**Kick-off: driverless rack carrier for the press shop**

A car plant's press shop moves racks of floor panels between halls by forklift, across a yard that people also use. It wants a low, heavy-load automated guided vehicle with a powered deck that takes a rack on and hands it off sideways, to either side. We expect to build 20 a year. The plant's own fitters will service them with ordinary tools.

**Load and stations**
- Payload is 1,800 kg, rack included.
- Stations hand over at 390 mm above the road and 0.2 m/s.
- The rack is 2,764 mm long and 1,686 mm wide. It stands on four cross runners. From its middle, their feet lie at 367 to 540 mm and 1,153 to 1,203 mm each way.
- Two lengthwise skids measure 1,312 mm over their outer faces. Between the inner runners the rack's underside is 178 mm above its feet.
- A full rack that overruns at 0.2 m/s, even askew, must stay on the vehicle.

**Vehicle**
- At most 3.5 m long and 1.8 m wide over everything, and 1,800 kg empty.
- It must drive sideways up to a station, and turn on the spot within a 4 m circle.
- At least 3 km/h with a full load, on ramps to 4% and over dips to 15 mm.
- A dead vehicle must be towable off the route.

**Duty and surroundings**
- Eight hours a shift, with charging at 48 V at the stops.
- Outdoors in rain, IP55.
- Safety to ISO 3691-4.

**Cost**
Aim for a works cost of €75,000 each. There is no budget for tooling that 20 vehicles a year can't repay.

Layout, processes and suppliers are open.

**Design reasoning**

## What the yard and the rack ask

I expect the empty vehicle to weigh 1.4 t, but use 1.6 t in the sums, so 3.4 t laden.

- **Ramp:** 3,400 × 9.81 × (0.04 + 0.02 rolling) = 2.0 kN of steady pull.
- **Safety stop at 0.7 m/s², down the ramp:** 2.38 + 1.33 − 0.67 = 3.0 kN at the tyres.
- **Overrunning rack:** ½ × 1,800 × 0.2² = 36 J, perhaps into one stop. With a stiff buffer and the conveyor still pushing I allow 13.5 kN, an estimate to be tested.

## Choices that fix the layout

| Question | Taken | Rejected | Why it loses |
|---|---|---|---|
| Outer runners | a roller bed at each end | chain conveyors | their lower run hangs to 282 mm; the wheel module's mount plate below rises to 303 |
| Inner runners | two narrow chain units | rollers over the whole length | rollers leave 80 mm above the frame; the electrical boxes need 222 |
| Driving | two steered, driven wheels on the centre line | a fixed pair in the middle | it can't drive sideways |
| Carrying | four unsprung swivel castors | load on the sprung drive wheels | 17.7 kN on 132 N/mm sinks the deck 134 mm |
| Conveyor drive | one motor and a line shaft | a motor for each bed and chain unit | three more motors, drives and brakes, against the cost aim |
| Rack stops | pawls locked by a toggle | actuator straight on the pawl | the crank sees 7.4 kN; the actuator locks to 4.5 |

The battery and conveyor motor lie low in the middle, with the boxes above them, between the rack's inner runners.

## Grip that doesn't depend on the load

Each drive wheel hangs on two 40 mm poles, placed diagonally with the wheel midway, so the wheel load doesn't cock them. Two springs press it down: 2 × 33 N/mm × 65 mm = 4.3 kN. With the module's own weight, the tyre bears about 5.2 kN. Travel is 20 mm each way.

The safety stop needs friction of 3.0 / 10.4 = 0.29. Wet grooved rubber gives 0.5 to 0.6. With both wheels in 15 mm dips the need rises to 3.0 / 8.4 = 0.36. A stop at 1 m/s² would need (3.40 + 1.33 − 0.67) / 8.4 = 0.48 there, which leaves little margin, and more preload would take more weight off the castors when empty. So the safety stop is eased to 0.7 m/s².

The spring brakes are set to match, at 4.5 N m: with the gear's losses helping, 4.5 × 40 / 0.9 = 200 N m at each wheel. That is 5% over the 190 needed, on an assumed efficiency: the losses have to be measured and the brakes reset to suit. From 1.05 m/s the stop takes 1.5 s, and the speed monitor allows 1.7 s. It takes 0.79 m, against 0.55 m at 1 m/s², and the scanners' fields, which the model doesn't set, must grow by the difference and allow for the travel before braking starts.

A castor bears 5.7 kN laden, and twice that if uneven ground lifts two of them. It is rated at 1,600 kg. Each has two narrow wheels, which roll round each other as it swivels.

## What each drive must give

| Axis | Needed | Available |
|---|---|---|
| Traction, per wheel | 125 N m on the ramp; 190 in the safety stop at 0.7 m/s² | 4.8 N m × 40 × 0.9 = 173 rated; 340 peak, in a 350 N m gearbox |
| Steering | scrub at rest: 0.8 × 6,500 N × 22.5 mm = 117 N m | 150 rated, 240 peak, through 400:1 |
| Conveyor | 1,800 × 9.81 × 0.1 = 1.8 kN | 110 N m × 4.5 rad/s ÷ 0.2 m/s = 2.5 kN |

Steering turns in a crossed-roller ring. At peak torque the gear teeth carry 240 / 0.114 = 2.1 kN. The wheel steers 100° each way, which gives sideways travel and turning on the spot. Friction limiters set to 45 N m protect each bed's chain, and limiters set to 100 N m protect each chain unit.

## Moving and holding the rack

Each bed has sixteen 60 mm rollers at 100 mm pitch, linked by chain loops. The bed chain pulls on two of them. These have axles 38 mm thick in the middle, so their bearings stay in line. Rollers and chains run at 0.207 and 0.204 m/s, close enough to share one rack. Shims under the chain units set them level with the rollers, at 390 mm.

A guide bar inside each chain unit leaves the runners 18 mm of play. Four pawls leave the skids 6 mm. A rack pushes 41 mm above a pawl's pivot, and the crank's pin lies 75 mm from it on the other side: 13.5 × 41 / 75 = 7.4 kN in the toggle. Its knee lies 4 mm past centre, so the push locks it and never reaches the actuator.

## Frame and making

At 20 a year no casting pattern pays, so the frame is laser-cut plate, welded. The battery opening leaves only a 32 mm strip of side plate above it. The door is therefore 10 mm plate with six countersunk M12 screws, and carries shear. The seats for the wheel modules are milled after welding, in one set-up, so the poles' sleeves stand parallel.

| Pieces | Material | Process | What it asks of the shape |
|---|---|---|---|
| Frame, bed frames, brackets | S235 | laser, weld, tap, paint | flat outlines; screws tapped into the plate |
| Skirts, fascias | S235, 3 mm | laser, bend, paint | bend radius equal to the sheet |
| Electrical boxes, lids | DC01, 2 mm | laser, bend | folded pans, welded corners |
| Mount plates, hangers, chassis blocks | S355 | cut, mill, bore | seats with lead-ins |
| Wheel hubs, swivel hubs, sleeves | C45 | turn, drill, mill | round forms |
| Shafts; poles | C45, nickel; C45, chrome | turn, mill; turn, grind | standard keyways; plain cylinders |
| Steering gears | 42CrMo4 | turn, hob | open access for the hob |
| Chain wear strips | acetal | saw, rout | one fixed screw, three in slots, for thermal growth |

Bought parts include the motors, gearboxes, brakes, bearings, chains, castors, tyres, actuators, battery, controls and sensors.

## Cables and safety

Motor, brake and encoder cross each steering axis in one flat cable on edge. It rolls between a drum and a wall at 77 mm radius, ten times its thickness. Most other leads run inside the frame and beds, through bushes and past the castors in conduits.

Two 275° scanners on opposite corners look all round. A stop cuts the load stops' supply at once. The drives then ramp down, and contactors and spring brakes follow.

## Building and servicing

1. Weld, mill and paint the frame.
2. Fit the conveyor motor and line shaft, then the castors.
3. Lower in the wheel modules, built on the bench.
4. Roll in the battery and bolt on its door.
5. Fit control box, skirts, sensors, load stops and electrical boxes.
6. Bolt down the beds, then the chain units.

Each bed's six screws lie between rollers, so once its drive chain is opened and its leads are unplugged it lifts off whole and uncovers its wheel module. Ordinary hex keys, spanners and screwdrivers undo the screws and nuts, but the lift needs a hoist.

## Check against the brief

| Target | Verdict |
|---|---|
| 1,800 kg payload | castors bear 1,170 kg each with two of them lifted, of 1,600 rated; frame to be tested. Hand-over over the deck's edge stays open: a full rack on the last roller, 230 mm outside the castors, makes 17.7 × 0.23 = 4.1 kN m, against (13.7 − 10.4) × 0.52 = 1.7 holding the far castors down. They lift, so a support at the station or a wider castor track has to be worked out |
| 390 mm, 0.2 m/s, either side | height and speed met with the deck level: 390 mm over rollers and chains, 0.20 to 0.21 m/s; hand-over over the edge is open, as above |
| Rack's underside | met: the highest fitting is 140 mm above the feet, of 178 |
| Overrunning rack held | to be tested at 13.5 kN |
| 3.5 × 1.8 m | met: 3.15 × 1.63 m over sensors, lights and key |
| 1,800 kg empty | met on the 1.4 t estimate; to be weighed |
| Sideways travel, 4 m circle | circle met: 3.4 m; a laden sideways start needs an estimated 2.5 kN and is to be tested |
| 3 km/h | met: 80 rpm on a 250 mm tyre is 1.05 m/s, 3.8 km/h |
| 4% ramp | torque met; at a sharp toe the nose drops 500 × 0.04 = 20 mm, of 26 clear |
| 15 mm dips | travel met, 20 mm; wet braking in dips to be tested |
| Towing | missed on ramps; met only when empty and on the level: screws lift the drive wheels clear, and an eye bolt goes in at the rear; reaching the screws under a rack is to be tested. On a 4% ramp the lifted wheels can't brake, and the castors roll away: the vehicle must be chocked first, and a towing frame that holds it back and in line has to be worked out before release. The model doesn't have this frame |
| Eight hours | to be tested: 14.4 kWh × 0.7 ÷ 8 h allows 1.26 kW; I expect about 1.2 |
| 48 V charging | met on the vehicle: 48 V battery, contacts rated 60 V and 150 A; the stops' chargers have to be matched to them |
| IP55, ISO 3691-4 | to be tested, after a risk assessment and a check that the safety functions reach the performance levels ISO 3691-4 asks for |
| €75,000 | not costed; all parts and work must be priced before release; served by one conveyor motor, two drive modules and welded plate |

Two points have still to be put to the fitters. The beds are open below so that rain and grit fall through, which leaves the chains exposed. The chains also need their slack reset as they wear, except the short loops from roller to roller: their centres are fixed, so worn ones must be replaced. We must ask whether the fitters can oil and reset the chains often enough; if not, covers and self-adjusting tensioners have to be added.

design.py (build123d, millimetres) builds the pieces and their assembly, and ends with product, the parts list, where each made piece names the folder of its shop programs. Its other words: bodies: what moves as one, the first standing still; joins: how the copies of a body hold; joints: a tree, each at 0 in the pose drawn; stops: copies that meet at the end of a range; loops: pins that close a linkage; couples: gears, screws, belts and cables; rolls: how it runs on the floor; springs: their two ends; cables: drawn only; order: each copy with the way it comes from, and how far; show: about six seconds of the product at work; along: threaded on before the wire is fixed; carries: the load of its use; yearly: how many are made in a year; spec: the ratings, loads, sizes and flows of such a product; drives: what moves each axis; tools: tool points with their payload; tolerances: datums, sizes and fits that matter, by piece. Part 1 of 6:

FILE: design.py
"""Heavy-load automated guided vehicle with a transverse roller deck. The front is +x; the rear end repeats the front, turned half round."""

import math
from collections import defaultdict

from build123d import *


# ---------------------------------------------------------------- outside
DECK_X, DECK_Y = 1500, 800  # half length and half width over the fascias
SKIRT_X, SKIRT_Y = 1400, 700  # the same over the skirts
SKIN = 3  # sheet of skirts and fascias, and its inner bend radius
SKIRT_LOW, SKIRT_TOP, SKIRT_MIDDLE_TOP, SKIRT_STEP_TOP = 30, 248, 255, 270
SEAM_X, SEAM_GAP, SKIRT_STEP_X, SKIRT_RETURN = 471, 2, 610, 30
NOTCH_X, NOTCH_Z = (450, 534), 225  # notch under each chain unit
DOOR_SCREWS = [(s * 452, z) for s in (-1, 1) for z in (58, 196)]
SKIRT_HOLES = [(-70, 205), (-50, 205)]  # under the control box
SIDE_STUDS = [(x, z) for x in (850, -640, -1300) for z in (75, 205)]
END_STUDS = [(y, z) for y in (20, 600) for z in (62, 205)]
END_SCREWS, TYPE_PLATE, TYPE_PLATE_AT = [(y, z) for y in (490, 560) for z in (75, 120)], (60, 70, 1), (400, 100)
TOW_AT = (-60, 190)  # an M16 eye bolt goes in here at the rear
RECESS = 150  # the scanner's corner is cut back this far each way
RECESS_RETURN, RECESS_STEP = (50, 22, 58), (162, 178)  # the side skirt folds into it: lower edge, depth below and above the step
RECESS_SCREW = (1185, 140)  # behind the guard
FASCIA_X, FASCIA_LOW, FASCIA_TOP, FASCIA_R = 630, 247, 378, 27
FASCIA_SEAM_Y, FASCIA_FLANGE = 762, 34
FASCIA_SIDE_SCREWS = [(x, DECK_Y - 22) for x in (700, 1050, 1420)]
FASCIA_END_SCREWS = [(DECK_X - 22, y) for y in (-700, -80, 80, 700)]
PORT_X, PORT_Y, PORT_Z = 1305, 605, 282  # a small hole under each light strip of the long fascia
LIGHT_L, LIGHT_W, LIGHT_PITCH, LIGHT_Z, LIGHT_X, LIGHT_Y = 355, 28, 322, 312, 1274, 574
GLOW_W, GLOW_H, GLOW_END = 22, 24, 12  # red strips under the deck
GLOW_CAP, GLOW_COLLAR = (20, 32), (20, 1)  # an end cap, measured from the strip's end; width and thickness of its collar
GLOWS = [(410, 885, -750, 0), (560, 947, 750, 0), (410, 1432, -195, 90), (410, 1432, 330, 90)]  # length, x, y, turn
DOME_Y, DOME_Z, DOME_PITCH = 278, 315, 60
RADAR_Y, RADAR_Z, RADAR_PITCH = 97, 303, 56
END_STOP_Z, END_COLLAR_D, PANEL_HOLE = 290, 60, 22.3  # IEC 60947 panel hole
SEALED_CONTACTS, M12_SOCKET = (40, 44), (16, 14)  # the end buttons' contacts stand in the weather, in a case of their own
SCANNER_X, SCANNER_Y, SCANNER_R = SKIRT_X, -SKIRT_Y, 66
SCANNER_TURN, SCANNER_FEET = -45, [(40, 90), (40, -90), (50, 180)]  # it looks out of the corner; radius and angle of its screws
SCANNER_DISPLAY, SCANNER_KEYS, SCANNER_SIDE_SCREW = (22, 124, 148), [(a, z) for a in (-38, -28) for z in (130, 142)], (-80, 142)  # half width, from, to; angle and height
GUARD_T, GUARD_R, GUARD_REACH, GUARD_TAB, GUARD_BEND = 4, 95, 235, 44, 5
GUARD_Z, GUARD_NOTCH_Z, GUARD_NOTCH_ANGLE, GUARD_SCREW_Z = (26, 152), 118, 84, (52, 128)
GUARD_SCREW = GUARD_REACH + 27  # from the scanner's axis, along the skirt
HOOD_W, HOOD_Z, HOOD_TOP, HOOD_NOSE = 90, (42, 147), 76, (112, 60)  # hood of the guidance sensor
HOOD_Y, HOOD_SCREWS, HOOD_SLOT = -25, [(16, 58), (16, 105), (48, 58)], (56, 10, 24)  # the slot: length, width, from the skirt
TRACK_READER, TRACK_SCREWS = (40, 380, 20), [(s * 170, 62) for s in (-1, 1)]  # behind each end plate, looking down
HATCH_Y, HATCH_Z, HATCH_T = (-410, -95), (52, 196), 2
HATCH_SCREWS = [(y, z) for y in (HATCH_Y[0] + 14, HATCH_Y[1] - 14) for z in (HATCH_Z[0] + 14, HATCH_Z[1] - 14)]
CHARGE_Y, CHARGE_Z, CHARGE_SIZE, CHARGE_PITCH = 205, 100, (270, 110, 14), 110
CHARGE_SCREWS = [(CHARGE_Y + u * 120, CHARGE_Z + v * 40) for u in (-1, 1) for v in (-1, 1)]
CHARGE_BACK, CHARGE_SLEEVE, CHARGE_PIN = 6, (23, 16, 30), (10, 20)  # plastic behind the pads; sleeve through skirt and frame, and the pin in it
DOCK_X, DOCK_Z, DOCK_PITCH = 492, 237, 56
POST_X, POST_SECTION, POST_Z, LOAD_SENSOR_Z, LOAD_SENSOR_PITCH = 310, (40, 12), (222, 530), 490, 56
LOAD_SENSOR_DEPTH, LOAD_SENSOR_LENS = 42, 34  # from the post: the beam meets the middle of the rack's leg
SIDE_STOP, SIDE_STOP_BOX, SIDE_STOP_PITCH, SIDE_STOP_POST = (120, 395), (72, 56), 48, (72, 6)  # stop button of the far side

# control box
CONSOLE_W, CONSOLE_Z, CONSOLE_T = 434, (257, 495), 2
BEZEL_W, BEZEL_Z, BEZEL_T = 422, (300, 489), 3
WELL_W, WELL_Z, WELL_DEPTH, WELL_DIVIDER_X = 354, (333, 457), 28, -48
BEZEL_SCREWS = [(s * 195, z) for s in (-1, 1) for z in (317, 472)]
TERMINAL_SCREWS = [(-47, 278), (47, 278)]
STOP_BUTTON, COLLAR_D, COLLAR_T = (-112, 395), 90, 1
BUTTONS, KEY_SWITCH = [(-5, 417), (38, 417), (-5, 367)], (38, 367)
SOUNDER, SOUNDER_SIZE, SOUNDER_PITCH = (122, 398), 70, 56
CONSOLE_FOOT, CONSOLE_BACK_T, CONSOLE_SCREWS = (170, 220), 4, [(-120, 234), (120, 234)]
BEZEL_BAND, CONSOLE_DRAIN = 12, (150, CONSOLE_Z[0] + CONSOLE_T + 7)  # width of the bezel's gasket; a drain at the floor

# ---------------------------------------------------------------- frame
FRAME_X, FRAME_Y, WALL = SKIRT_X - SKIN, SKIRT_Y - SKIN, 10
INNER_X, INNER_Y = FRAME_X - WALL, FRAME_Y - WALL
CORNER_X, CORNER_Y = FRAME_X - RECESS, FRAME_Y - RECESS
FRAME_LOW, FRAME_TOP, TOP_T, FLOOR_T, SHELF_T = 40, 250, 12, 6, 6
UNDER_TOP, FLOOR_TOP = FRAME_TOP - TOP_T, FRAME_LOW + FLOOR_T
BULKHEAD_X, DOOR_X, DOOR_TOP, DOOR_GAP, JAMB_X = 560, 430, 218, 2, (380, 445)
DOOR_BOLTS = [(s * 405, z) for s in (-1, 1) for z in (72, 132, 192)]  # countersunk, so that the door carries bending and shear without slip
HAND_HOLE, HAND_HOLE_Z = (170, 80, 30), 132
BAY_X, BAY_Y, BAY_WALL_T, BEARING_WAY = (615, 1342), 343, 8, 760  # opening over each wheel module
TOP_WINDOW = (690, 390, 890, 560)
EAR_X, EAR_Y = 368, 490  # the top plate reaches under the chain units
DUCT_D, DUCT_Z, DUCT_YS = 50, 203, (-520, -80, 0, 80, 520)  # cable holes in the bulkheads
WALL_DUCT, CORNER_WAY, CABLE_WAY = (1325, 206), (RECESS / 2, 100), 24
CONDUIT, CONDUIT_YS = (30, 50, 2, 280), (366, -672)  # they lead the cables past the castors
END_WAYS = [(CHARGE_Y + s * CHARGE_PITCH / 2, CHARGE_Z) for s in (-1, 1)] + [(HOOD_Y, CHARGE_Z)]
PAD_T, PAD_FROM, PAD_CLEAR, PAD_SLOT, PAD_RELIEF = 25, (-150, 120), 320, 100, 13
PAD_STOCK, PAD_SEAT = 4, (BAY_X[0] + 3, 324, 20)  # each seat is milled this deep after welding; its two edges, and the radius between them
PAD_TIES = [(-386, 150), (-386, 300)]  # M10 tie rods hold the frame on its stands while the seats are milled
BEARER_X, BEARER_SECTION, RIVET_NUT = 200, (40, 30, 4), (11, 15.4, 16, 1.5)  # M8: hole, length as set, head, its thickness
BATTERY_X, BATTERY_Y, BATTERY_LOW, BATTERY_H, LUG_T = 370, (-640, 290), 54, 160, 8
SLIDE_RAIL, SLIDE_FACE, RAIL_BLOCK = (12, 20), 345, 20  # the rail's section and inner face; the tapped cube at its end
BATTERY_LUG_X, BATTERY_POLES, BATTERY_SIGNAL_X = SLIDE_FACE + RAIL_BLOCK / 2, (-240, -200), 290
TRACK_ROLLER, TRACK_STUD, TRACK_ROLLER_Z = (19, 11), (8, 20, 10), 58  # KR 19: diameter and width; its stud, the stud's length and the thread at its end
TRACK_ROLLER_YS = [-585 + 210 * k for k in range(5)]
BATTERY_STOP, BATTERY_PIN, BATTERY_PINS = (640, 10, 40), 12, [(s * 280, 70) for s in (-1, 1)]
LIFT_BOSS, LIFT_BOSS_AT = (36, 30), (580, 150)
CASTOR_X, CASTOR_Y, CASTOR_PLATE, CASTOR_HOLES = 1050, 520, (200, 160, 10), (160, 120)
CASTOR_D, CASTOR_W, CASTOR_TRAIL = 200, 102, 55  # laden they bear 580 kg each, and twice that when two of them leave the ground
CASTOR_TREAD, CASTOR_CROWN = 50, 2  # two crowned wheels roll round each other as the castor swivels, where one wide wheel would scrub
CASTOR_SCREWS = [(u * CASTOR_HOLES[0] / 2, v * CASTOR_HOLES[1] / 2) for u in (-1, 1) for v in (-1, 1)]

# ---------------------------------------------------------------- roller beds
ROLLER_D, ROLLER_PITCH, ROLLER_COUNT, LOAD_Z = 60, 100, 16, 390
ROLLER_Z, ROLLER_X = LOAD_Z - ROLLER_D / 2, (661, 1446)
ROLLER_YS = [(k - (ROLLER_COUNT - 1) / 2) * ROLLER_PITCH for k in range(ROLLER_COUNT)]
ROLLER_WALL, HUB_L, HUB_SPIGOT, HUB_SEAT = 3, 40, 10, 26
TUBE_L = ROLLER_X[1] - ROLLER_X[0] - 2 * HUB_L
AXLE_D, AXLE_X, AXLE_FLAT, AXLE_FLAT_L = 20, (613, 1459), 14, 9.5
DRIVE_AXLE_D, DRIVE_AXLE_GAP, DRIVE_AXLE_FILLET = 38, 6, 5  # in the two rollers that the bed's chain pulls on; the gap lies between shoulder and bearing
SPACER_D, SPACER_WALL, SPACER_L = 24, 1.5, (50.5, 15.5)
ROW_X, HEAD_TEETH, HEAD_NECK, HEAD_BORE, HEAD_SPIGOT = (633, 651), 13, 29.5, 25, 11  # sprocket head, with room for the chains' connecting links
RAIL_X, RAIL_T, RAIL_Y, RAIL_TOP = (616, 1450), 6, 792, 370.5
BASE_T, BASE_OPENING = 6, (645, 1312, 305)
BASE_TOP = FRAME_TOP + BASE_T
BED_SCREWS = [(x, s * 600) for x in (740, 1200) for s in (-1, 1)] + [(1362, s * 200) for s in (-1, 1)]  # between the rollers: the bed lifts off complete
HUB_AT, HUB_SIZE, HUB_PITCH = (1380, 0), (44, 230, 26), 216  # distribution box
BED_BEARER, BED_BEARER_Y, BED_BEARER_WAYS = (44, 6), (-650, -315, 315, 650), (1365, 1400)  # rain and grit fall through to the road
RAIL_WAYS = [(s * y, z) for s in (-1, 1) for y, z in ((DOME_Y, DOME_Z - 10), (LIGHT_Y - 100, LIGHT_Z - 7))]
CHAIN_GUARD, CHAIN_GUARD_TOP, CHAIN_GUARD_SCREWS = (43, 42, 2), 387.5, (-722, -200, 200, 722)
CHAIN_GUARD_RAMP = (761, 35, 10)  # where each end turns down, how far and how low
COVER_X, COVER_T, LEDGE_W, LEDGE_T = (1451, 1496), 4, 28, 8
COVER_SCREWS = [(1472, y) for y in (-700, -200, 200, 700)]
STOP_COVER, STOP_COVER_Y = (548, 278, 385, 3), 740  # inner edge, bottom, top, thickness

# ---------------------------------------------------------------- load stops: y runs outward and z up
STOP_X, STOP_FACE, STOP_Z, STOP_BUFFER = 580, 662, 413, (40, 30)  # the rack has 6 of play each way
PAWL_AT, PAWL_T, PAWL_BOSS, PAWL_NOSE, PAWL_GAP = (520, 372), 20, 18, 28, 0.5
PAWL_PIN, PAWL_BUSH, PAWL_CHEEK_HOLE, PAWL_CHEEK_T, PAWL_CHEEK_FOOT = 17, 19, 17.2, 8, (552, 685)
CRANK_AT = (PAWL_AT[0] + 11, PAWL_AT[1] - 74)  # the pawl drops 16 degrees, away from the rack
# A toggle props the pawl's crank. Its knee lies past centre with its heel on the top plate, so the rack's push locks it, and none reaches the actuator.
TOGGLE_THROW, TOGGLE_LINK, TOGGLE_PAST, TOGGLE_R = 40, 60, 4, 16
TOGGLE_HEEL, TOGGLE_ARM, TOGGLE_FOOT = (11, 27), (30, 34), 28  # about its pivot: the heel's edges, the actuator's eye, and half the cheeks' foot
KNEE_AT = (CRANK_AT[0] - math.sqrt(TOGGLE_LINK ** 2 - TOGGLE_PAST ** 2), CRANK_AT[1] - TOGGLE_PAST)
TOGGLE_AT = (KNEE_AT[0] - math.sqrt(TOGGLE_THROW ** 2 - TOGGLE_PAST ** 2), CRANK_AT[1])
STOP_STROKE, STOP_EYES, STOP_EYE, STOP_FORK, STOP_CASE, STOP_MOTOR = 40, 226, 8.2, 34, 153, (118, 36)  # the motor: its tail, and how far it lies under the rod
ROD_AT = (TOGGLE_AT[0] + TOGGLE_ARM[0], TOGGLE_AT[1] + TOGGLE_ARM[1])
ACTUATOR_AT, STOP_WAY, STOP_WAY_D = (ROD_AT[0] - STOP_EYES, ROD_AT[1]), (330, 278), 16  # the actuator's lead slides in a bush as the actuator swings

# ---------------------------------------------------------------- chains, ISO 606: pitch, roller, inner width, over inner link, pin, pin length, plate height, outer plate, tooth width
CHAINS = {"06B": (9.525, 6.35, 5.72, 8.53, 3.28, 13.5, 8.26, 1.05, 5.3),
          "10B": (15.875, 10.16, 9.65, 13.28, 5.08, 19.6, 14.73, 1.5, 9.1),
          "12B": (19.05, 12.07, 11.68, 15.62, 5.72, 22.7, 16.13, 1.8, 11.1)}


def pitch_radius(chain, teeth):
    return CHAINS[chain][0] / 2 / math.sin(math.pi / teeth)


UNIT_X, STRAND_PITCH, STRAND_TEETH, STRAND_LINKS = 456, 96, 15, 168
UNIT_Y = (STRAND_LINKS - STRAND_TEETH) / 4 * CHAINS["12B"][0]
UNIT_Z = LOAD_Z - CHAINS["12B"][6] / 2 - pitch_radius("12B", STRAND_TEETH)
UNIT_BEAM, UNIT_BEAM_Y, UNIT_FOOT, UNIT_FOOT_Y, UNIT_FOOT_PITCH = (40, 100, 4), 680, (176, 100, 8), 560, 148
SHIM_T = 2  # as drawn; it is changed to set the strands level with the rollers
UNIT_BEAM_LOW = FRAME_TOP + SHIM_T + UNIT_FOOT[2]
UNIT_BEAM_TOP = UNIT_BEAM_LOW + UNIT_BEAM[1]
UNIT_DECK, DECK_KEY_HOLE = (124, 1350, 6), 12
RETURN_T, RETURN_TOP = 5, 273  # a rail with a wear strip bears each lower run
STRIP, STRIP_RIDGE, STRIP_WEAR, STRIP_RAMP = (25, 1340, 9.9), (10.7, 2.4), 3, 30  # the chain's rollers run on the ridge
STRIP_FIXED, STRIP_SLOTS, STRIP_FLOAT = 190, (-630, -220, 600), 5  # one screw holds a strip, and it slides under three: 50 K move the farthest by 4
STRIP_SCREWS, STRIP_SLOT = (STRIP_FIXED, *STRIP_SLOTS), (7.4, 12, 3.8)  # a slot's width, the width of its counterbore
GUIDE_X, GUIDE, GUIDE_Z, GUIDE_BRACKET_YS, GUIDE_BRACKET_T = 349, (40, 1240, 12), 394, (-450, 0, 450), 10  # between the rack's inner runners
CRUSH_TUBE = (24, 13)
CHEEK_T, CHEEK_R, CHEEK_TAIL, CHEEK_BOLTS = 15, 38, (180, 47), (72, 132)
TAKE_UP = (6, 26)  # a cheek slides in and out; past 19 a pair of links comes out, and it starts again: 2.8% of wear in all
CHEEK_LEDGE = (135, 12)  # the cheek's tail slides between this and the deck, which bear its load without the bolts' friction
JACK_LUG, JACK_GAP, JACK_X, JACK_BOLT_L = (22, 40, 12), 8, 10.5, 60  # a bolt behind every cheek bears the chains' pull
SHAFT_D, SHAFT_COLLAR, UNIT_SPROCKET_L, DRIVE_SPROCKET_L = 30, 37, 35, 30
SHAFT_FLOAT = 1  # end float of a shaft with its bearings between the cheeks
SHAFT_HALF = STRAND_PITCH / 2 - CHAINS["12B"][8] / 2 + UNIT_SPROCKET_L
STRAND_KEY, DRIVE_KEY = SHAFT_HALF - 17, SHAFT_HALF + 14  # middles of the keys, from the unit's middle
DRIVE_X = UNIT_X - SHAFT_HALF - DRIVE_SPROCKET_L + CHAINS["10B"][8] / 2
DRIVE_TEETH, DRIVE_LINKS, LOOP_LINKS, BED_TEETH, BED_LINKS = 15, 60, 34, 20, 76
TENSIONER_TEETH, TENSIONER_Z = 17, 315  # it draws the bed's chain down between the two driven heads, so that each is wrapped 189 degrees
TENSIONER_TRAVEL = (6, 14)  # up, to close the chain on a bed that lies high, and down, for 3.8% of wear; it is set to leave 3 of slack, and is drawn taut
TENSIONER_SLIDE, TENSIONER_LUG, TENSIONER_LUG_Z, TENSIONER_JACK = (20, 15), (16, 10), 334, (8, 35)  # the jack screw: from the rail, and its length
LINE_Y, LINE_Z, LINE_D, LINE_X = 400, 198, 25, (2, 658)  # line shaft
LINE_KEYS = (40, DRIVE_X, ROW_X[0])
UNIT_HUBS = (69, 56)  # of the strand and drive sprockets
LIMITERS, LIMITER_SCREW = {"10B": (58, 44), "06B": (50, 38)}, -10  # by chain: flange, and seat of the plate sprocket
FLANGE_UNIT_PITCH, GRUB_Z = 99, 31  # UCFL205
GEARBOX_X, GEARBOX_SCREWS = 65, [(LINE_Y + u * 45, LINE_Z + v * 18) for u in (-1, 1) for v in (-1, 1)]
KEYS = {8: (7, 25, 4, 3.3), 6: (6, 20, 3.5, 2.8)}  # DIN 6885 A by width: height, length, depth in the shaft, in the hub

# ---------------------------------------------------------------- wheel modules, about the steering axis
MODULE_X, STEER_RANGE, SPRING_TRAVEL = (BULKHEAD_X + WALL + INNER_X) / 2, 100, 20
MOUNT_TURN = -40  # the mount plate's arms lie on a diagonal of the bay; what is fixed to the plate is given along them
WHEEL_D, WHEEL_W, RIM_D, RIM_BORE, WEB_T, WHEEL_PILOT, WHEEL_PCD = 250, 90, 200, 180, 15, 50, 80
WHEEL_Z, WHEEL_RATIO = WHEEL_D / 2, 40
RIM_SHOULDER, TYRE_RING_T, TYRE_GROOVE, TYRE_GROOVES = (208, 3), 4, (4, 6), (-22, 0, 22)  # the grooves drain the tread
HANGER_Y, HANGER_T, HANGER_R, HANGER_TOP, HANGER_HEAD = 50, 30, 90, 247, 130
HANGER_THREAD, HANGER_DOWEL_DEPTH, POLE_THREAD = 22, 13, 32
CLAMP_RING, KEY_HOLE = (46, 59, 71), (10, 16, 14)  # on the wheel gear's input; the hole to its screw: thread, offset, depth of thread
MOTOR_PILOT, MOTOR_PCD, GEAR_PCD, MOTOR_END, MOTOR_SHAFT = 95, 130, 152, 245, 19
HANGER_SCREWS = [(x, HANGER_Y + HANGER_T / 2) for x in (-45, 0, 45)]
HANGER_DOWELS = [(x, HANGER_Y + HANGER_T / 2) for x in (-22.5, 22.5)]  # reamed through swivel hub and hanger while these are screwed together
BRAKE_D, BRAKE_L, BRAKE_PCD, BRAKE_PLATE_T, ENCODER_PLATE_T, ENCODER_PITCH = 103, 45.8, 90, 3, 5, 72
MOTOR_KEYS, TERMINAL_BOX = (53, MOTOR_END + 15), (32, 104, 148, 240)  # the box: half width, from, to, top
RING, RING_Z = (200, 260, 25), 253  # crossed roller bearing: bore, outside, width
NIP = 0.15  # each ring stands this far out of its seat, so that retainer and gear clamp it
RING_LOW = RING_Z - NIP
RING_TOP = RING_LOW + RING[2]
HUB_TOP = RING_TOP - NIP
RING_SHOULDER, HUB_FLANGE, RETAINER_D, RETAINER_T, RETAINER_PCD = 244, 216, 292, 5, 277
WHEEL_POCKET = (112, 100, 8)
MOUNT_R, MOUNT_T, ARM = 176, 30, (52, 32)  # each arm: half width on the axis and at its pole
MOUNT_TOP = RING_Z + MOUNT_T
MODULE, BACKLASH, GEAR_TEETH, IDLER_TEETH, PINION_TEETH = 3, 0.12, 76, 30, 19
GEAR_Z, GEAR_T, GEAR_PILOT, GEAR_SCREW_PCD, GEAR_DOWEL = 285, 12, 40, 90, (-80, 0)
PINION_AT, PINION_LOW, PINION_HUB, PINION_BORE, PINION_SHAFT_TOP = (0, -195), 257, 40, 20, 293
STEER_PILOT, STEER_PCD = 60, 70
IDLER_T, IDLER_PIN = 14, (16, 15, 22, 17)  # the pin: spigot, its length, collar, bearing seat
DOG, DOG_SCREWS = (32, 50, 158, 4), [(0, 62), (0, 100)]
DOG_PIN_R, DOG_PIN_ANGLE, LIMIT_R, LIMIT_ANGLE = 150, 118, 146, 108  # the dog trips a switch at 102 degrees and meets a pin at 110
CASE_H, CASE_WALL, CASE_LID_T, CASE_LOBES = 20, 12, 3, (55, 64)  # gear case: it is sealed with liquid gasket and packed with grease; radii round pinion and idler
CASE_TOP, ANGLE_SENSOR_PITCH = MOUNT_TOP + CASE_H + CASE_LID_T, 48
LOOP_Z, LOOP_T, LOOP_CABLE = 203, 2, (7.5, 36)  # the flat cable stands on edge, and rolls between drum and wall in a bend of ten times its thickness
DRUM_R, DRUM_ANGLES, DRUM_LEDGE_R, DRUM_TOP, DRUM_SCREWS = 121, (-68, 72), 151, (78, 28, 3), (95, (-58, -20, 18))  # the top: inner radius, last angle, thickness
SHELF_R, SHELF_ANGLES, LOOP_WALL_R, LOOP_WALL_ANGLES, LOOP_WALL_H, HOOP_LEAD = (155, 290), (-20, 188), 285, (8, 138), 40, 20
SHELF_POSTS, JUNCTION, JUNCTION_AT, JUNCTION_PITCH = [(293, 0), (0, 165), (-200, 0)], (56, 70, 40), (258, 150), 50
POLE_D, POLE_Z, POLE_R = 40, (70, 273), 375  # the wheel stands midway between the poles
POLES = [(-POLE_R, 0), (POLE_R, 0)]
LIFT_SCREW_R, LIFT_SCREW_L = 318, 60  # screwed down on the blocks, they lift the wheel for towing
SLEEVE_D, SLEEVE_Z, SLEEVE_COLLAR, BUSH, WIPER = 58, (105, 230), (88, 5), (44, 20), (47, 4)
BLOCK_T, BLOCK_SCREWS, BLOCK_DOWEL, BLOCK_ENDS = 25, [(0, 72), (0, -72)], (66, 0), (14, 22, 10)  # about its pole; radii at the dowel, the screws and the nose
BLOCK_LOW = SLEEVE_Z[1] - BLOCK_T
SEAT_D, SEAT_Z, SEAT_BOSS, BUFFER_T = 90, (53, 65, 82), 62, 3
SPRING_D, SPRING_WIRE, SPRING_COILS, SPRING_FREE = 86, 10, 7, 200  # 33 N/mm, 2.15 kN as fitted: each wheel bears 5.2 kN, and the castors a third of the empty vehicle
SPRING_L = BLOCK_LOW - SLEEVE_COLLAR[1] - SEAT_Z[1]

# ---------------------------------------------------------------- electrics
BOX, BOX_T, BOX_Y, MOUNT_H, BOX_FEET_Y = (520, 600, 190), 2, 330, 20, 240
BOX_Z = FRAME_TOP + MOUNT_H
BOX_FEET = [(u * BEARER_X, v * BOX_FEET_Y) for u in (-1, 1) for v in (-1, 1)]
RIM_W, RIM_T, LID_LIP, PLATE = 20, 6, 16, (490, 570, 8)
GASKET_T, GASKET_GAP, GASKET_HOLE = 6, 4, 13  # soft closed-cell EPDM foam; spacers in its holes set the gap: 0.05 MPa squeezes it by a third
LID_SCREWS = [(s * (BOX[0] + RIM_W) / 2, k * 230) for s in (-1, 1) for k in (-1, 0, 1)] + [(k * 190, s * (BOX[1] + RIM_W) / 2) for s in (-1, 1) for k in (-1, 0, 1)]
ENTRY_Y, ENTRY_Z, ENTRY, ENTRY_PITCH, ENTRY_HOLES, ENTRY_SCREWS = -100, 45, (354, 56, 10), 22, 14, 334
GLAND_HOLE, GLAND_Z = 25.2, 120  # M25 x 1.5
ISOLATOR_AT, ISOLATOR, ISOLATOR_PITCH = (-120, 60), (50, 86, 45), 70  # in the outer wall of the power box: x, z; body, flange, depth
FAN_AT, FAN, FAN_PITCH, FAN_DEPTH = (160, 112), (92, 120, 18), 104, (50, 12)  # in both long walls of the power box: y, z; cut-out, flange, cover; depth of fan and of outlet
# Each unit: length, width, height, and its places on the mounting plate.
POWER_UNITS = {"Traction drive": ((110, 100, 70), [(120, -185), (-120, -185)]),
               "Servo drive": ((110, 70, 60), [(120, -90), (-120, -90), (120, -10)]),
               "Main fuse": ((110, 36, 55), [(-120, -25)]),
               "Contactor": ((60, 60, 70), [(-130, 40), (-130, 120), (-130, 195), (-35, 195)]),
               "Charge fuse": ((110, 36, 55), [(10, 52)]),
               "Branch fuses": ((70, 70, 40), [(0, -20)]),
               "Negative bar": ((70, 70, 30), [(0, -110)]),
               "Converter": ((160, 100, 55), [(110, 130)]),
               "Precharge unit": ((60, 28, 26), [(110, 230)])}
CONTROL_UNITS = {"Safety controller": ((180, 100, 80), [(0, -60)]),
                 "Safety relay": ((100, 45, 70), [(0, 20)]),
                 "Navigation computer": ((220, 160, 65), [(-60, 130)]),
                 "Radio switch": ((100, 120, 45), [(150, 130)])}
UNIT_EAR = 7
BOARD, BOARD_AT, STANDOFF_H = (160, 100, 1.6), (0, -185), 10
BOARD_HOLES = [(u * 74, v * 44) for u in (-1, 0, 1) for v in (-1, 1)]
BOARD_PLUGS, PLUG_H = {"supply": (-62, 0), "inputs": (8, -33), "outputs": (8, 30)}, 12
ANTENNA_AT = (0, 100)

# ---------------------------------------------------------------- the rack, which is cargo
RACK_X, RACK_Y, RACK_Z, RACK_TUBE = 1382, 843, 615, 50
RACK_RUN, SHOW_TURNS, PAYLOAD = 1500, 2, 1800
RACK_POST, RACK_POST_Y, RACK_POST_Z, RACK_GUARD_TOP = 60, 636, (440, 1275, 1555), 1248
RACK_LEGS, RACK_SKID_H, RACK_DECK = (392, 1178), 38, (-765, 940, 4)
RACK_SHOES, RACK_SHOE_T = ((367, 540), (1153, 1203)), 8  # under the runners: the inner ones lie on both strands
UPRIGHT_TOP, SIDE_UPRIGHTS, END_UPRIGHTS = 1468, (-307, 615), ((-575, -1, 680), (785, 1, 630))
UPRIGHT_DEEP, UPRIGHT_Y, TIE_Z = 105, 834, (1363, 1408)
UPRIGHT_HOLES, TIE_BOLT = (675, 910, 1210), (12, 3, 18, 7.5)
PANELS, PANEL_PITCH, PANEL_LOW, PANEL_Y, PANEL_T = 23, 28, 700, 785, 1.2

# ---------------------------------------------------------------- standard fasteners
COARSE = {3: 0.5, 4: 0.7, 5: 0.8, 6: 1, 8: 1.25, 10: 1.5, 12: 1.75, 14: 2, 16: 2, 20: 2.5}
CLEAR = {3: 3.4, 4: 4.5, 5: 5.5, 6: 6.6, 8: 9, 10: 11, 12: 13.5, 14: 15.5, 16: 17.5}
CAP_HEAD = {3: (5.5, 2.5), 4: (7, 3), 5: (8.5, 4), 6: (10, 5), 8: (13, 6), 10: (16, 8), 12: (18, 10), 14: (21, 12), 16: (24, 14)}  # ISO 4762: head, key
BUTTON_HEAD = {3: (5.7, 1.65, 2), 4: (7.6, 2.2, 2.5), 5: (9.5, 2.75, 3), 6: (10.5, 3.3, 4), 8: (14, 4.4, 5), 12: (21, 6.6, 8)}  # ISO 7380: head, height, key
WELD_NUTS = {4: (9, 3.5), 5: (10, 4)}  # DIN 929: across flats, height
NUTS = {5: (8, 4.7, 6.2), 6: (10, 5.2, 7), 8: (13, 6.8, 9.2), 12: (18, 10.8, 14.4), 14: (21, 12.8, 17)}  # ISO 7040: across flats, hexagon, height
BEARINGS = {"6204": (20, 47, 14, 28.6), "6203": (17, 40, 12, 24.4), "6006": (30, 55, 13, 38), "6300": (10, 35, 11, 17.5)}  # bore, outside, width, over the inner ring
RACEWAY = 1.5  # depth of the groove in a ball bearing's inner ring
TIGHT, SNUG, SLIP = 0.02, 0.01, 0.1  # a bearing's pressed outer ring (N7) and inner ring (k5); the clamped rings of the steering bearing
WIPER_TIGHT = 0.2  # the wiper's case is this much over the size of its seat
LEAD_IN = 0.5  # chamfer at the mouth of a seat
SINK = 2.24  # ISO 10642 head, in diameters
SHOULDER_SCREW = (11, 2.7, 7, 4, 7)  # DIN 923 M5: head and its height, shoulder and its length, length of the thread

UP, DOWN, FORE, AFT, LEFT, RIGHT = (0, 0, 1), (0, 0, -1), (1, 0, 0), (-1, 0, 0), (0, 1, 0), (0, -1, 0)
ORIGIN, CUT = [(0, 0, 0)], Mode.SUBTRACT
STANDING = (Align.CENTER, Align.CENTER, Align.MIN)


# ================================================================ drawing helpers
def rect(u0, v0, u1, v1, r=0, mode=Mode.ADD):
    with Locations(((u0 + u1) / 2, (v0 + v1) / 2)):
        if r:
            RectangleRounded(abs(u1 - u0), abs(v1 - v0), r, mode=mode)
        else:
            Rectangle(abs(u1 - u0), abs(v1 - v0), mode=mode)


def holes(d, points):
    with Locations(*points):
        Circle(d / 2, mode=CUT)


def block(x0, x1, y0, y1, z0, z1, mode=Mode.ADD):
    with Locations(((x0 + x1) / 2, (y0 + y1) / 2, (z0 + z1) / 2)):
        Box(abs(x1 - x0), abs(y1 - y0), abs(z1 - z0), mode=mode)


def rounds(d, z0, z1, points=((0, 0),), mode=Mode.ADD):
    with Locations(*[(x, y, min(z0, z1)) for x, y in points]):
        Cylinder(d / 2, abs(z1 - z0), align=STANDING, mode=mode)


def at(origin, z=UP, x=None):
    """A place whose own z points along z."""
    return Plane(origin, x_dir=x or (LEFT if z[0] else FORE), z_dir=z).location


def drill(d, depth, way, points):
    """Flat-ended holes that enter at the points and run along way."""
    with Locations(*[at(p, way) for p in points]):
        Cylinder(d / 2, depth, align=STANDING, mode=CUT)


def blind(d, thread, way, points):
    """Blind tapped holes: the thread, and the tap drill's further depth and point."""
    core, deep = round(d - COARSE[d], 1) / 2, thread + 3 * COARSE[d]
    hole = turned([(0, 0), (d / 2, 0), (d / 2, thread), (core, thread), (core, deep), (0, deep + 0.6 * core)])
    with Locations(*[at(p, way) for p in points]):
        add(hole, mode=CUT)


def seats(d, depth, way, points):
    """Bored seats with a lead-in."""
    seat = turned([(0, 0), (d / 2 + LEAD_IN, 0), (d / 2, LEAD_IN), (d / 2, depth), (0, depth)])
    with Locations(*[at(p, way) for p in points]):
        add(seat, mode=CUT)


def on_z(points, z):
    return [(u, v, z) for u, v in points]


def countersinks(d, z, points):
    with Locations(*[(x, y, z) for x, y in points]):
        CounterSinkHole(CLEAR[d] / 2, SINK * d / 2, counter_sink_angle=90)


def polar(r, angle):
    return r * math.cos(math.radians(angle)), r * math.sin(math.radians(angle))


def circle_of(pcd, count, start=0):
    return [polar(pcd / 2, start + 360 * k / count) for k in range(count)]


def spun(point, angle):
    x, y, _ = Vector(*point).rotate(Axis.Z, angle)
    return x, y


def sector(inner, outer, angles):
    """The first shape of a sketch."""
    Circle(outer)
    Circle(inner, mode=CUT)
    Polygon((0, 0), *[polar(2 * outer, angles[0] + k * (angles[1] - angles[0]) / 4) for k in range(5)], align=None, mode=Mode.INTERSECT)


def belt(circles):
    """The face inside a belt that runs anticlockwise round circles (x, y, radius)."""
    on = lambda c, angle: Vector(*c[:2]) + Vector(*polar(c[2], angle))
    pairs = list(zip(circles, circles[1:] + circles[:1]))
    sides = [math.degrees(math.atan2(b[1] - a[1], b[0] - a[0]) - math.acos((a[2] - b[2]) / math.dist(a[:2], b[:2]))) for a, b in pairs]
    with BuildLine(mode=Mode.PRIVATE) as outline:
        for k, (a, b) in enumerate(pairs):
            ThreePointArc(on(a, sides[k - 1]), on(a, sides[k - 1] + (sides[k] - sides[k - 1]) % 360 / 2), on(a, sides[k]))
            Line(on(a, sides[k]), on(b, sides[k]))
    return Face(Wire(outline.edges()))


def turned(profile):
    """A solid turned about z from its half section, given as (radius, z)."""
    with BuildPart() as piece:
        with BuildSketch(Plane.XZ):
            Polygon(*profile, align=None)
        revolve(axis=Axis.Z)
    return piece.part


def tube(d, bore, length):
    with BuildPart() as piece:
        with BuildSketch():
            Circle(d / 2)
            Circle(bore / 2, mode=CUT)
        extrude(amount=length)
    return piece.part


def flat_bar(x, y, z):
    with BuildPart() as piece:
        Box(x, y, z, align=STANDING)
    return piece.part


def box_section(w, h, wall, length):
    """Hollow section along z, from 0."""
    with BuildPart() as piece:
        with BuildSketch():
            RectangleRounded(w, h, 1.5 * wall)
            RectangleRounded(w - 2 * wall, h - 2 * wall, 0.5 * wall, mode=CUT)
        extrude(amount=length)
    return piece.part


def fold(t, height, length):
    """One right-angled bend along y with its flange. It leaves a sheet at x = 0, z = 0 to t, and rises to height; the inner radius is t."""
    with BuildPart() as piece:
        with BuildSketch(Plane.XZ):
            with Locations((0, 2 * t)):
                Circle(2 * t)
                Circle(t, mode=CUT)
            rect(0, 0, 2 * t, 2 * t, mode=Mode.INTERSECT)
            rect(t, 2 * t, 2 * t, height)
        extrude(amount=length / 2, both=True)
    return piece.part


def hoop(r, angles, height):
    """A rolled strip that starts on +x, with a straight lead before it."""
    with BuildPart() as piece:
        with BuildSketch():
            sector(r, r + LOOP_T, (0, angles[1] - angles[0]))
            rect(r, -HOOP_LEAD, r + LOOP_T, 0)
        extrude(amount=height)
    return piece.part


def pan(x, y, height, t):
    """A sheet with four walls folded up."""
    # The corners and their reliefs are welded shut before coating; they are drawn as bent, 0.3 open
    with BuildPart() as piece:
        Box(x - 4 * t, y - 4 * t, t, align=STANDING)
        for turn, out, along in ((0, x, y), (90, y, x), (180, x, y), (270, y, x)):
            with Locations(Rot(0, 0, turn) * Pos(out / 2 - 2 * t, 0)):
                add(fold(t, height, along - 4 * t))
                block(t, 2 * t, t + 0.3 - along / 2, along / 2 - t - 0.3, 3 * t, height)
    return piece.part


def keyway(width, shaft, z_places):
    """DIN 6885 keyways in a shaft along z, on its +x side."""
    _, length, depth, _ = KEYS[width]
    with BuildPart() as slots:
        with BuildSketch(Plane.YZ.offset(shaft / 2 - depth)):
            with Locations(*[(0, z) for z in z_places]):
                SlotOverall(length, width, rotation=90)
        extrude(amount=depth + 1)
    return slots.part


def keyed_bore(width, shaft, z0, z1):
    rounds(shaft, z0, z1, mode=CUT)
    block(0, shaft / 2 + KEYS[width][3], -width / 2, width / 2, z0, z1, CUT)


def hex_socket(key, top, depth):
    with BuildPart() as socket:
        with BuildSketch(Plane.XY.offset(top)):
            RegularPolygon(key / 2, 6, major_radius=False)
        extrude(amount=-depth)
    return socket.part


def gear_outline(teeth):
    """Involute teeth of 20 degrees, the first on +x."""
    pitch = MODULE * teeth / 2
    base, root, tip = pitch * math.cos(math.radians(20)), pitch - 1.25 * MODULE, pitch + MODULE
    roll = lambda r: math.degrees(math.tan(math.acos(min(base / r, 1))) - math.acos(min(base / r, 1)))
    half = lambda r: math.degrees((math.pi * MODULE / 2 - BACKLASH) / 2 / pitch) + roll(pitch) - roll(r)
    radii = [max(base, root) + (tip - max(base, root)) * (k / 5) ** 1.5 for k in range(6)]
    with BuildLine(mode=Mode.PRIVATE) as tooth:
        for side in (-1, 1):
            Spline(*[polar(r, side * half(r)) for r in radii])
            if root < base:
                Line(polar(root, side * half(root)), polar(base, side * half(base)))
        ThreePointArc(polar(tip, -half(tip)), polar(tip, 0), polar(tip, half(tip)))
        ThreePointArc(polar(root, half(root)), polar(root, 180 / teeth), polar(root, 360 / teeth - half(root)))
    return Face(Wire([edge.rotate(Axis.Z, 360 * k / teeth) for k in range(teeth) for edge in tooth.edges()]))


def sprocket_tip(chain, teeth):
    return round(pitch_radius(chain, teeth) + 0.21 * CHAINS[chain][0], 1)


def tooth_gap(chain, teeth):
    """ISO 606 tooth gap on +x: seat radius, flank radius, the point where they meet, a point on the flank, and its end past the tips."""
    roller, p = CHAINS[chain][1], pitch_radius(chain, teeth)
    seat, flank, t = 0.505 * roller, 0.12 * roller * (teeth + 2), math.radians(70 - 45 / teeth)
    meet, (fx, fy) = (p - seat * math.cos(t), seat * math.sin(t)), (p - (seat + flank) * math.cos(t), (seat + flank) * math.sin(t))
    far, r = math.hypot(fx, fy), sprocket_tip(chain, teeth) + 0.3
    end = polar(r, math.degrees(math.atan2(fy, fx) - math.acos((far ** 2 + r ** 2 - flank ** 2) / (2 * far * r))))
    a = (math.atan2(meet[1] - fy, meet[0] - fx) + math.atan2(end[1] - fy, end[0] - fx)) / 2
    return seat, flank, meet, (fx + flank * math.cos(a), fy + flank * math.sin(a)), end


def tooth_gaps(chain, teeth, z0, z1):
    seat, _, meet, on, end = tooth_gap(chain, teeth)
    other = lambda p: (p[0], -p[1])
    with BuildPart() as gaps:
        with BuildSketch(mode=Mode.PRIVATE) as gap:
            with BuildLine():
                ThreePointArc(meet, (pitch_radius(chain, teeth) - seat, 0), other(meet))
                ThreePointArc(other(meet), other(on), other(end))
                Polyline(other(end), (end[0] + 3, -end[1]), (end[0] + 3, end[1]), end)
                ThreePointArc(end, on, meet)
            make_face()
        with BuildSketch(Plane.XY.offset(z0)):
            with PolarLocations(0, teeth):
                add(gap.sketch)
        extrude(amount=z1 - z0)
    return gaps.part


def chain_run(chain, wheels, links, lead=0.0):
    """The pins of a closed chain that runs clockwise round wheels (u, v, teeth), and the angle of a tooth gap of each wheel. lead: pitches from the first wheel to the first pin."""
    # A wheel on the chain's back has its teeth given as a negative number; its gap lies opposite the angle.
    spans = []
    for (u0, v0, n0), (u1, v1, n1) in zip(wheels, wheels[1:] + wheels[:1]):
        far, step = math.hypot(u1 - u0, v1 - v0), pitch_radius(chain, n0) - pitch_radius(chain, n1)
        spans.append((math.degrees(math.atan2(v1 - v0, u1 - u0) + math.acos(step / far)), math.sqrt(far ** 2 - step ** 2)))
    wraps = [(spans[k - 1][0] - spans[k][0]) % math.copysign(360, w[2]) * w[2] / 360 for k, w in enumerate(wheels)]
    pitch = sum(length for _, length in spans) / (links - sum(wraps))
    on = lambda w, angle: Vector(w[0], w[1]) + Vector(*polar(pitch_radius(chain, w[2]), angle))
    pins, gaps, s = [], {}, lead
    for k, (angle, length) in enumerate(spans):
        nxt = (k + 1) % len(wheels)
        a, b, tooth = on(wheels[k], angle), on(wheels[nxt], angle), 360 / wheels[nxt][2]
        while s < length / pitch:
            pins.append(a + (b - a) * (s * pitch / length))
            s += 1
        s -= length / pitch
        gaps[nxt] = angle - s * tooth
        while s < wraps[nxt]:
            pins.append(on(wheels[nxt], angle - s * tooth))
            s += 1
        s -= wraps[nxt]
    return pins[:links], gaps


def idler_place():
    """Where the idler meshes with both the pinion and the steering gear."""
    a, b, c = MODULE * (GEAR_TEETH + IDLER_TEETH) / 2, -PINION_AT[1], MODULE * (IDLER_TEETH + PINION_TEETH) / 2
    return polar(a, math.degrees(math.acos((a * a + b * b - c * c) / (2 * a * b))) - 90)


def unit_screws(units):
    return [(x + s * (size[0] / 2 + UNIT_EAR), y) for size, places in units.values() for x, y in places for s in (-1, 1)]


def glow_screws(length, x, y, turn):
    return [(x + u, y + v) for u, v in circle_of(length - 2 * GLOW_END, 2, turn)]


ISOLATOR_SCREWS = circle_of(ISOLATOR_PITCH * math.sqrt(2), 4, 45)
FAN_SCREWS = circle_of(FAN_PITCH * math.sqrt(2), 4, 45)
SIDE_STOP_SCREWS = [(SIDE_STOP[0] + u, SIDE_STOP[1] + v) for u, v in circle_of(SIDE_STOP_PITCH * math.sqrt(2), 4, 45)]
SOUNDER_SCREWS = [(SOUNDER[0] + u, SOUNDER[1] + v) for u, v in circle_of(SOUNDER_PITCH * math.sqrt(2), 4, 45)]
HUB_SCREWS = [(HUB_AT[0], s * HUB_PITCH / 2) for s in (-1, 1)]
HUB_PORTS = [(u * 10, (k - 3.5) * 24) for u in (-1, 1) for k in range(8)]
SCANNER_SCREWS = [(SCANNER_X + u, SCANNER_Y + v) for u, v in (polar(r, a + SCANNER_TURN) for r, a in SCANNER_FEET)]
BEARER_HOLES = [(0, BEARER_SECTION[1] / 2, INNER_Y + s * BOX_Y + v * BOX_FEET_Y) for s in (-1, 1) for v in (-1, 1)]
UNIT_BEAM_HOLES = [(-UNIT_BEAM[0] / 2, UNIT_Z - UNIT_BEAM_LOW - UNIT_BEAM[1] / 2, UNIT_BEAM_Y + s * (UNIT_Y - u)) for s in (-1, 1) for u in CHEEK_BOLTS]
IDLER_AT = idler_place()
DOG_PINS = [polar(DOG_PIN_R, 90 + s * DOG_PIN_ANGLE) for s in (-1, 1)]
DOG_HOLES = [spun(point, MOUNT_TURN) for point in DOG_SCREWS]
CASE_OUTLINE = [(0, 0, MOUNT_R), (*PINION_AT, CASE_LOBES[0]), (*IDLER_AT, CASE_LOBES[1])]
CASE_SCREWS = [(x + u, y + v) for (x, y, r), angles in zip(CASE_OUTLINE, ([45 * k - 22.5 for k in range(6)], [-130], [-40])) for u, v in (polar(r - CASE_WALL / 2, a) for a in angles)]
CASE_WAYS = [(*polar(MOUNT_R, 90 + s * LIMIT_ANGLE), 7) for s in (-1, 1)]
ANGLE_SENSOR_SCREWS = circle_of(ANGLE_SENSOR_PITCH, 2, -MOUNT_TURN)
DRUM_HOLES = [polar(DRUM_SCREWS[0], angle) for angle in DRUM_SCREWS[1]]
JUNCTION_SCREWS = [spun((JUNCTION_AT[0], s * JUNCTION_PITCH / 2), JUNCTION_AT[1]) for s in (-1, 1)]

LIFT_SCREWS = [(-LIFT_SCREW_R, 0), (LIFT_SCREW_R, 0)]
PAD_POLE, PAD_DOWEL, *PAD_SCREWS = [spun((POLE_R + u, v), 180 + MOUNT_TURN) for u, v in ((0, 0), BLOCK_DOWEL, *BLOCK_SCREWS)]
KEY_HOLE_AT = (math.sqrt(HANGER_R ** 2 - KEY_HOLE[1] ** 2), -KEY_HOLE[1], HANGER_T / 2)
LIMITS = [(*polar(LIMIT_R, 90 + s * LIMIT_ANGLE), s * LIMIT_ANGLE) for s in (-1, 1)]
LIMIT_SCREWS = [(x + u, y + v) for x, y, turn in LIMITS for u, v in circle_of(24, 2, turn)]
STEER_SCREWS = [(PINION_AT[0] + u, PINION_AT[1] + v) for u, v in circle_of(STEER_PCD, 4, 45)]
RETAINER_SCREWS = circle_of(RETAINER_PCD, 8, 0)
LOOP_WHEELS = [(0, 0, HEAD_TEETH), (ROLLER_PITCH, 0, HEAD_TEETH)]
BED_WHEELS = [(LINE_Y - ROLLER_PITCH / 2, ROLLER_Z, HEAD_TEETH), (LINE_Y, TENSIONER_Z, -TENSIONER_TEETH), (LINE_Y + ROLLER_PITCH / 2, ROLLER_Z, HEAD_TEETH), (LINE_Y, LINE_Z, BED_TEETH)]
BED_LEAD = (chain_run("06B", BED_WHEELS, BED_LINKS)[1][2] - 90) * HEAD_TEETH / 360 % 1  # the second head has a tooth gap at its top
BED_GAPS = chain_run("06B", BED_WHEELS, BED_LINKS, BED_LEAD)[1]
TENSIONER_X = ROW_X[0] - BEARINGS["6300"][2] / 2
STRAND_WHEELS = [(-UNIT_Y, UNIT_Z, STRAND_TEETH), (UNIT_Y, UNIT_Z, STRAND_TEETH)]
DRIVE_WHEELS = [(LINE_Y, LINE_Z, DRIVE_TEETH), (UNIT_Y, UNIT_Z, DRIVE_TEETH)]
STRAND_GAPS = chain_run("12B", STRAND_WHEELS, STRAND_LINKS)[1]
DRIVE_LEAD = (chain_run("10B", DRIVE_WHEELS, DRIVE_LINKS)[1][1] - STRAND_GAPS[1]) * DRIVE_TEETH / 360 % 1  # both sprockets of a head shaft are keyed in line
DRIVE_GAPS = chain_run("10B", DRIVE_WHEELS, DRIVE_LINKS, DRIVE_LEAD)[1]


# ================================================================ frame: laser-cut plate and hollow section, welded
def side_outline():
    rect(SKIN + 1 - FRAME_X, FRAME_LOW, CORNER_X, FRAME_TOP)  # an open corner for the weld
    holes(8, DOOR_SCREWS)
    holes(8.5, SIDE_STUDS)
    holes(6, [(SCANNER_X - GUARD_SCREW, z) for z in GUARD_SCREW_Z] + [RECESS_SCREW])
    holes(5, [(s * DOCK_X + u * DOCK_PITCH / 2, DOCK_Z - 4) for s in (-1, 1) for u in (-1, 1)])
    holes(11, [(s * DOCK_X, DOCK_Z - 7) for s in (-1, 1)])


def hand_holes(xs):
    with Locations(*[(x, HAND_HOLE_Z) for x in xs]):
        RectangleRounded(*HAND_HOLE, mode=CUT)


def make_side_plate():
    with BuildPart() as piece:
        with BuildSketch():
            side_outline()
            rect(-DOOR_X, FRAME_LOW - 20, DOOR_X, DOOR_TOP, 10, CUT)  # the battery rolls through
            holes(8, CONSOLE_SCREWS)
        extrude(amount=WALL)
    return piece.part


def make_closed_side_plate():
    with BuildPart() as piece:
        with BuildSketch():
            side_outline()
            hand_holes((-220, 220))  # to the battery's plugs
        extrude(amount=WALL)
    return piece.part


def make_door_jamb():
    with BuildPart() as piece:
        with BuildSketch():
            rect(JAMB_X[0], FLOOR_TOP, JAMB_X[1], UNDER_TOP)
            holes(12, [point for point in DOOR_BOLTS if point[0] > 0])
        extrude(amount=WALL)
    return piece.part


def make_battery_door():
    """Bolted to the jambs, it is the web of the side plate."""
    with BuildPart() as piece:
        with BuildSketch():
            rect(DOOR_GAP - DOOR_X, FLOOR_TOP + DOOR_GAP, DOOR_X - DOOR_GAP, DOOR_TOP - DOOR_GAP, 8)
            hand_holes((-240, 0, 240))
        extrude(amount=WALL)
        countersinks(12, WALL, DOOR_BOLTS)
    return piece.part


def make_end_plate():
    with BuildPart() as piece:
        with BuildSketch():
            rect(WALL - CORNER_Y, FRAME_LOW, INNER_Y, FRAME_TOP)
            rect(-230, 80, -125, 170, 15, CUT)  # hand hole behind the hatch
            holes(8.5, END_STUDS)
            holes(6, [(SCANNER_Y + GUARD_SCREW, z) for z in GUARD_SCREW_Z] + CHARGE_SCREWS + TRACK_SCREWS)
            holes(5, HATCH_SCREWS)
            holes(4, END_SCREWS)
            holes(18, [TOW_AT])
            holes(CABLE_WAY, END_WAYS)
        extrude(amount=WALL)
    return piece.part


def make_corner_plate():
    with BuildPart() as piece:
        with BuildSketch():
            rect(0, FRAME_LOW, RECESS, FRAME_TOP)
            holes(CABLE_WAY, [CORNER_WAY])  # the scanner's cable
        extrude(amount=WALL)
    return piece.part


def make_scanner_shelf():
    with BuildPart() as piece:
        with BuildSketch():
            rect(CORNER_X, -FRAME_Y + 4, FRAME_X - 4, -CORNER_Y)
            with Locations((SCANNER_X, SCANNER_Y)):
                Circle(SCANNER_R + 10)
            holes(CLEAR[5], SCANNER_SCREWS)
        extrude(amount=SHELF_T)
    return piece.part


def make_bulkhead():
    with BuildPart() as piece:
        with BuildSketch():
            rect(-INNER_Y, FRAME_LOW, INNER_Y, UNDER_TOP)
            holes(DUCT_D, [(y, DUCT_Z) for y in DUCT_YS])
            holes(42, [(LINE_Y, LINE_Z)])
            holes(16, [(LINE_Y + s * FLANGE_UNIT_PITCH / 2, LINE_Z) for s in (-1, 1)])  # UCFL205; it is bolted where the shaft runs free
        extrude(amount=WALL)
    return piece.part


def make_floor_plate():
    with BuildPart() as piece:
        with BuildSketch():
            Rectangle(2 * BULKHEAD_X, 2 * INNER_Y)
            rect(-DOOR_X, -FRAME_Y, DOOR_X, 0)  # sill
            holes(20, [(u * 500, v * 620) for u in (-1, 1) for v in (-1, 1)])  # drains
        extrude(amount=FLOOR_T)
    return piece.part


def make_bay_wall():
    with BuildPart() as piece:
        with BuildSketch():
            rect(BULKHEAD_X + WALL, FRAME_LOW + 30, INNER_X, UNDER_TOP)
            rect(BULKHEAD_X - 20, LINE_Z - 42, BEARING_WAY, UNDER_TOP + 30, 15, CUT)  # room for the line shaft's bearing
            holes(DUCT_D, [WALL_DUCT])
        extrude(amount=BAY_WALL_T)
    return piece.part


def make_top_plate():
    with BuildPart() as piece:
        with BuildSketch():
            rect(BULKHEAD_X, -INNER_Y, INNER_X, INNER_Y)
            for s in (-1, 1):
                rect(EAR_X, s * EAR_Y, BULKHEAD_X, s * INNER_Y)
                rect(BAY_X[0], 0, ROW_X[0] + 14, s * (LINE_Y + 52), 6, CUT)  # the bed's drive chain
                rect(TOP_WINDOW[0], s * TOP_WINDOW[1], TOP_WINDOW[2], s * TOP_WINDOW[3], 25, CUT)  # drain and cable way
                holes(12, [(CASTOR_X + u, s * CASTOR_Y + v) for u, v in CASTOR_SCREWS])
                holes(10, [(UNIT_X + u * UNIT_FOOT_PITCH / 2, s * UNIT_FOOT_Y) for u in (-1, 1)])
            rect(CORNER_X - WALL, -INNER_Y, INNER_X, WALL - CORNER_Y, mode=CUT)
            rect(BAY_X[0], -BAY_Y, BAY_X[1], BAY_Y, 25, CUT)
            holes(10, BED_SCREWS)
        extrude(amount=TOP_T)
    return piece.part


def make_conduit():
    return box_section(*CONDUIT)


def make_module_pad():
    """About the steering axis. It fills a corner of the bay, outside the traction motor's sweep."""
    # The seats and holes of all four pads are cut in one set-up of the welded frame: each pair in one plane within 0.03 in 100, the holes within 0.1.
    wall, (x, y, corner) = MODULE_X - INNER_X, PAD_SEAT
    with BuildPart() as piece:
        with BuildSketch():
            rect(wall, PAD_FROM[1], PAD_FROM[0], BAY_Y)
            rect(wall, BAY_Y - PAD_RELIEF, BEARING_WAY - MODULE_X, BAY_Y, mode=CUT)  # room for the line shaft's bearing
            Circle(PAD_CLEAR, mode=CUT)
            with Locations((PAD_POLE[0] / 2, PAD_POLE[1] / 2)):  # the spring passes
                SlotCenterToCenter(POLE_R, PAD_SLOT, rotation=MOUNT_TURN, mode=CUT)
            holes(16, PAD_SCREWS)
            holes(12, [PAD_DOWEL])
            holes(CLEAR[10], PAD_TIES)
        extrude(amount=PAD_T)
        with BuildSketch(Plane.XY.offset(PAD_T)):
            rect(x - MODULE_X, 0, 0, y, corner)
        extrude(amount=-PAD_STOCK, mode=CUT)
    return piece.part


def make_box_bearer():
    w, h, wall = BEARER_SECTION
    with BuildPart() as piece:
        add(box_section(w, h, wall, 2 * INNER_Y))
        drill(RIVET_NUT[0], wall, RIGHT, BEARER_HOLES)
    return piece.part


def make_slide_rail():
    """It is stitch welded between the rollers."""
    thick, high = SLIDE_RAIL
    with BuildPart() as piece:
        block(-thick / 2, thick / 2, BATTERY_Y[0] + RAIL_BLOCK, BATTERY_Y[1], 0, high)
        drill(TRACK_STUD[0], thick, FORE, [(-thick / 2, y, TRACK_ROLLER_Z - FLOOR_TOP) for y in TRACK_ROLLER_YS])  # H7, for the plain shank of a KR 19
    return piece.part


def make_rail_block():
    with BuildPart() as piece:
        with BuildSketch():
            rect(-RAIL_BLOCK / 2, FLOOR_TOP, RAIL_BLOCK / 2, FLOOR_TOP + RAIL_BLOCK)
            holes(8, [(0, TRACK_ROLLER_Z)])
        extrude(amount=RAIL_BLOCK)
    return piece.part


def make_battery_stop():
    with BuildPart() as piece:
        Box(*BATTERY_STOP, align=STANDING)
        drill(BATTERY_PIN + 1, BATTERY_STOP[1], LEFT, [(x, -BATTERY_STOP[1] / 2, z - FLOOR_TOP) for x, z in BATTERY_PINS])
    return piece.part


def make_motor_plate():
    with BuildPart() as piece:
        with BuildSketch():
            Polygon((LINE_Y - 85, FLOOR_TOP), (LINE_Y + 130, FLOOR_TOP), (LINE_Y + 70, LINE_Z + 45), (LINE_Y - 70, LINE_Z + 45), align=None)
            holes(50, [(LINE_Y, LINE_Z)])
            holes(CLEAR[8], GEARBOX_SCREWS)
        extrude(amount=WALL)
    return piece.part


def make_lifting_boss():
    r, h = LIFT_BOSS[0] / 2, LIFT_BOSS[1]
    return turned([(9, 0), (r - 1, 0), (r, 1), (r, h - 1), (r - 1, h), (9, h), (8, h - 1), (8, 1)])  # M16 for a DIN 580 eye bolt


def make_sensor_post():
    with BuildPart() as piece:
        with BuildSketch():
            rect(-POST_SECTION[0] / 2, POST_Z[0], POST_SECTION[0] / 2, POST_Z[1], 3)
            holes(4, [(0, LOAD_SENSOR_Z + s * LOAD_SENSOR_PITCH / 2) for s in (-1, 1)])
        extrude(amount=POST_SECTION[1])
    return piece.part


def make_button_post():
    (x, z), half = SIDE_STOP, SIDE_STOP_POST[0] / 2
    with BuildPart() as piece:
        with BuildSketch():
            rect(x - half, POST_Z[0], x + half, z + half, 6)
            holes(CLEAR[5], SIDE_STOP_SCREWS)
            holes(12, [SIDE_STOP])
        extrude(amount=SIDE_STOP_POST[1])
    return piece.part


# ================================================================ load stops
def make_stop_pawl():
    """A hook that lies under the rack's skid; its crank hangs below the pivot."""
    (y, z), (u, v), r, face, top = PAWL_AT, CRANK_AT, PAWL_BOSS, STOP_FACE + STOP_BUFFER[1], STOP_Z + STOP_BUFFER[0] / 2
    end = face + PAWL_NOSE
    with BuildPart() as piece:
        with BuildSketch():
            add(belt([(y, z, r), (u, v, r)]))
            Polygon((y, z + r), (y, z - 48), (y + 20, z - 48), (y + 55, z - r), (end - 15, z - r), (end, z), (end, top - 8), (end - 8, top), (face, top), (face, z + r + 2), (face - 2, z + r), align=None)
            holes(PAWL_BUSH, [PAWL_AT, CRANK_AT])
        extrude(amount=PAWL_T)
        drill(8, PAWL_NOSE, FORE, [(face, STOP_Z, PAWL_T / 2)])
    return piece.part
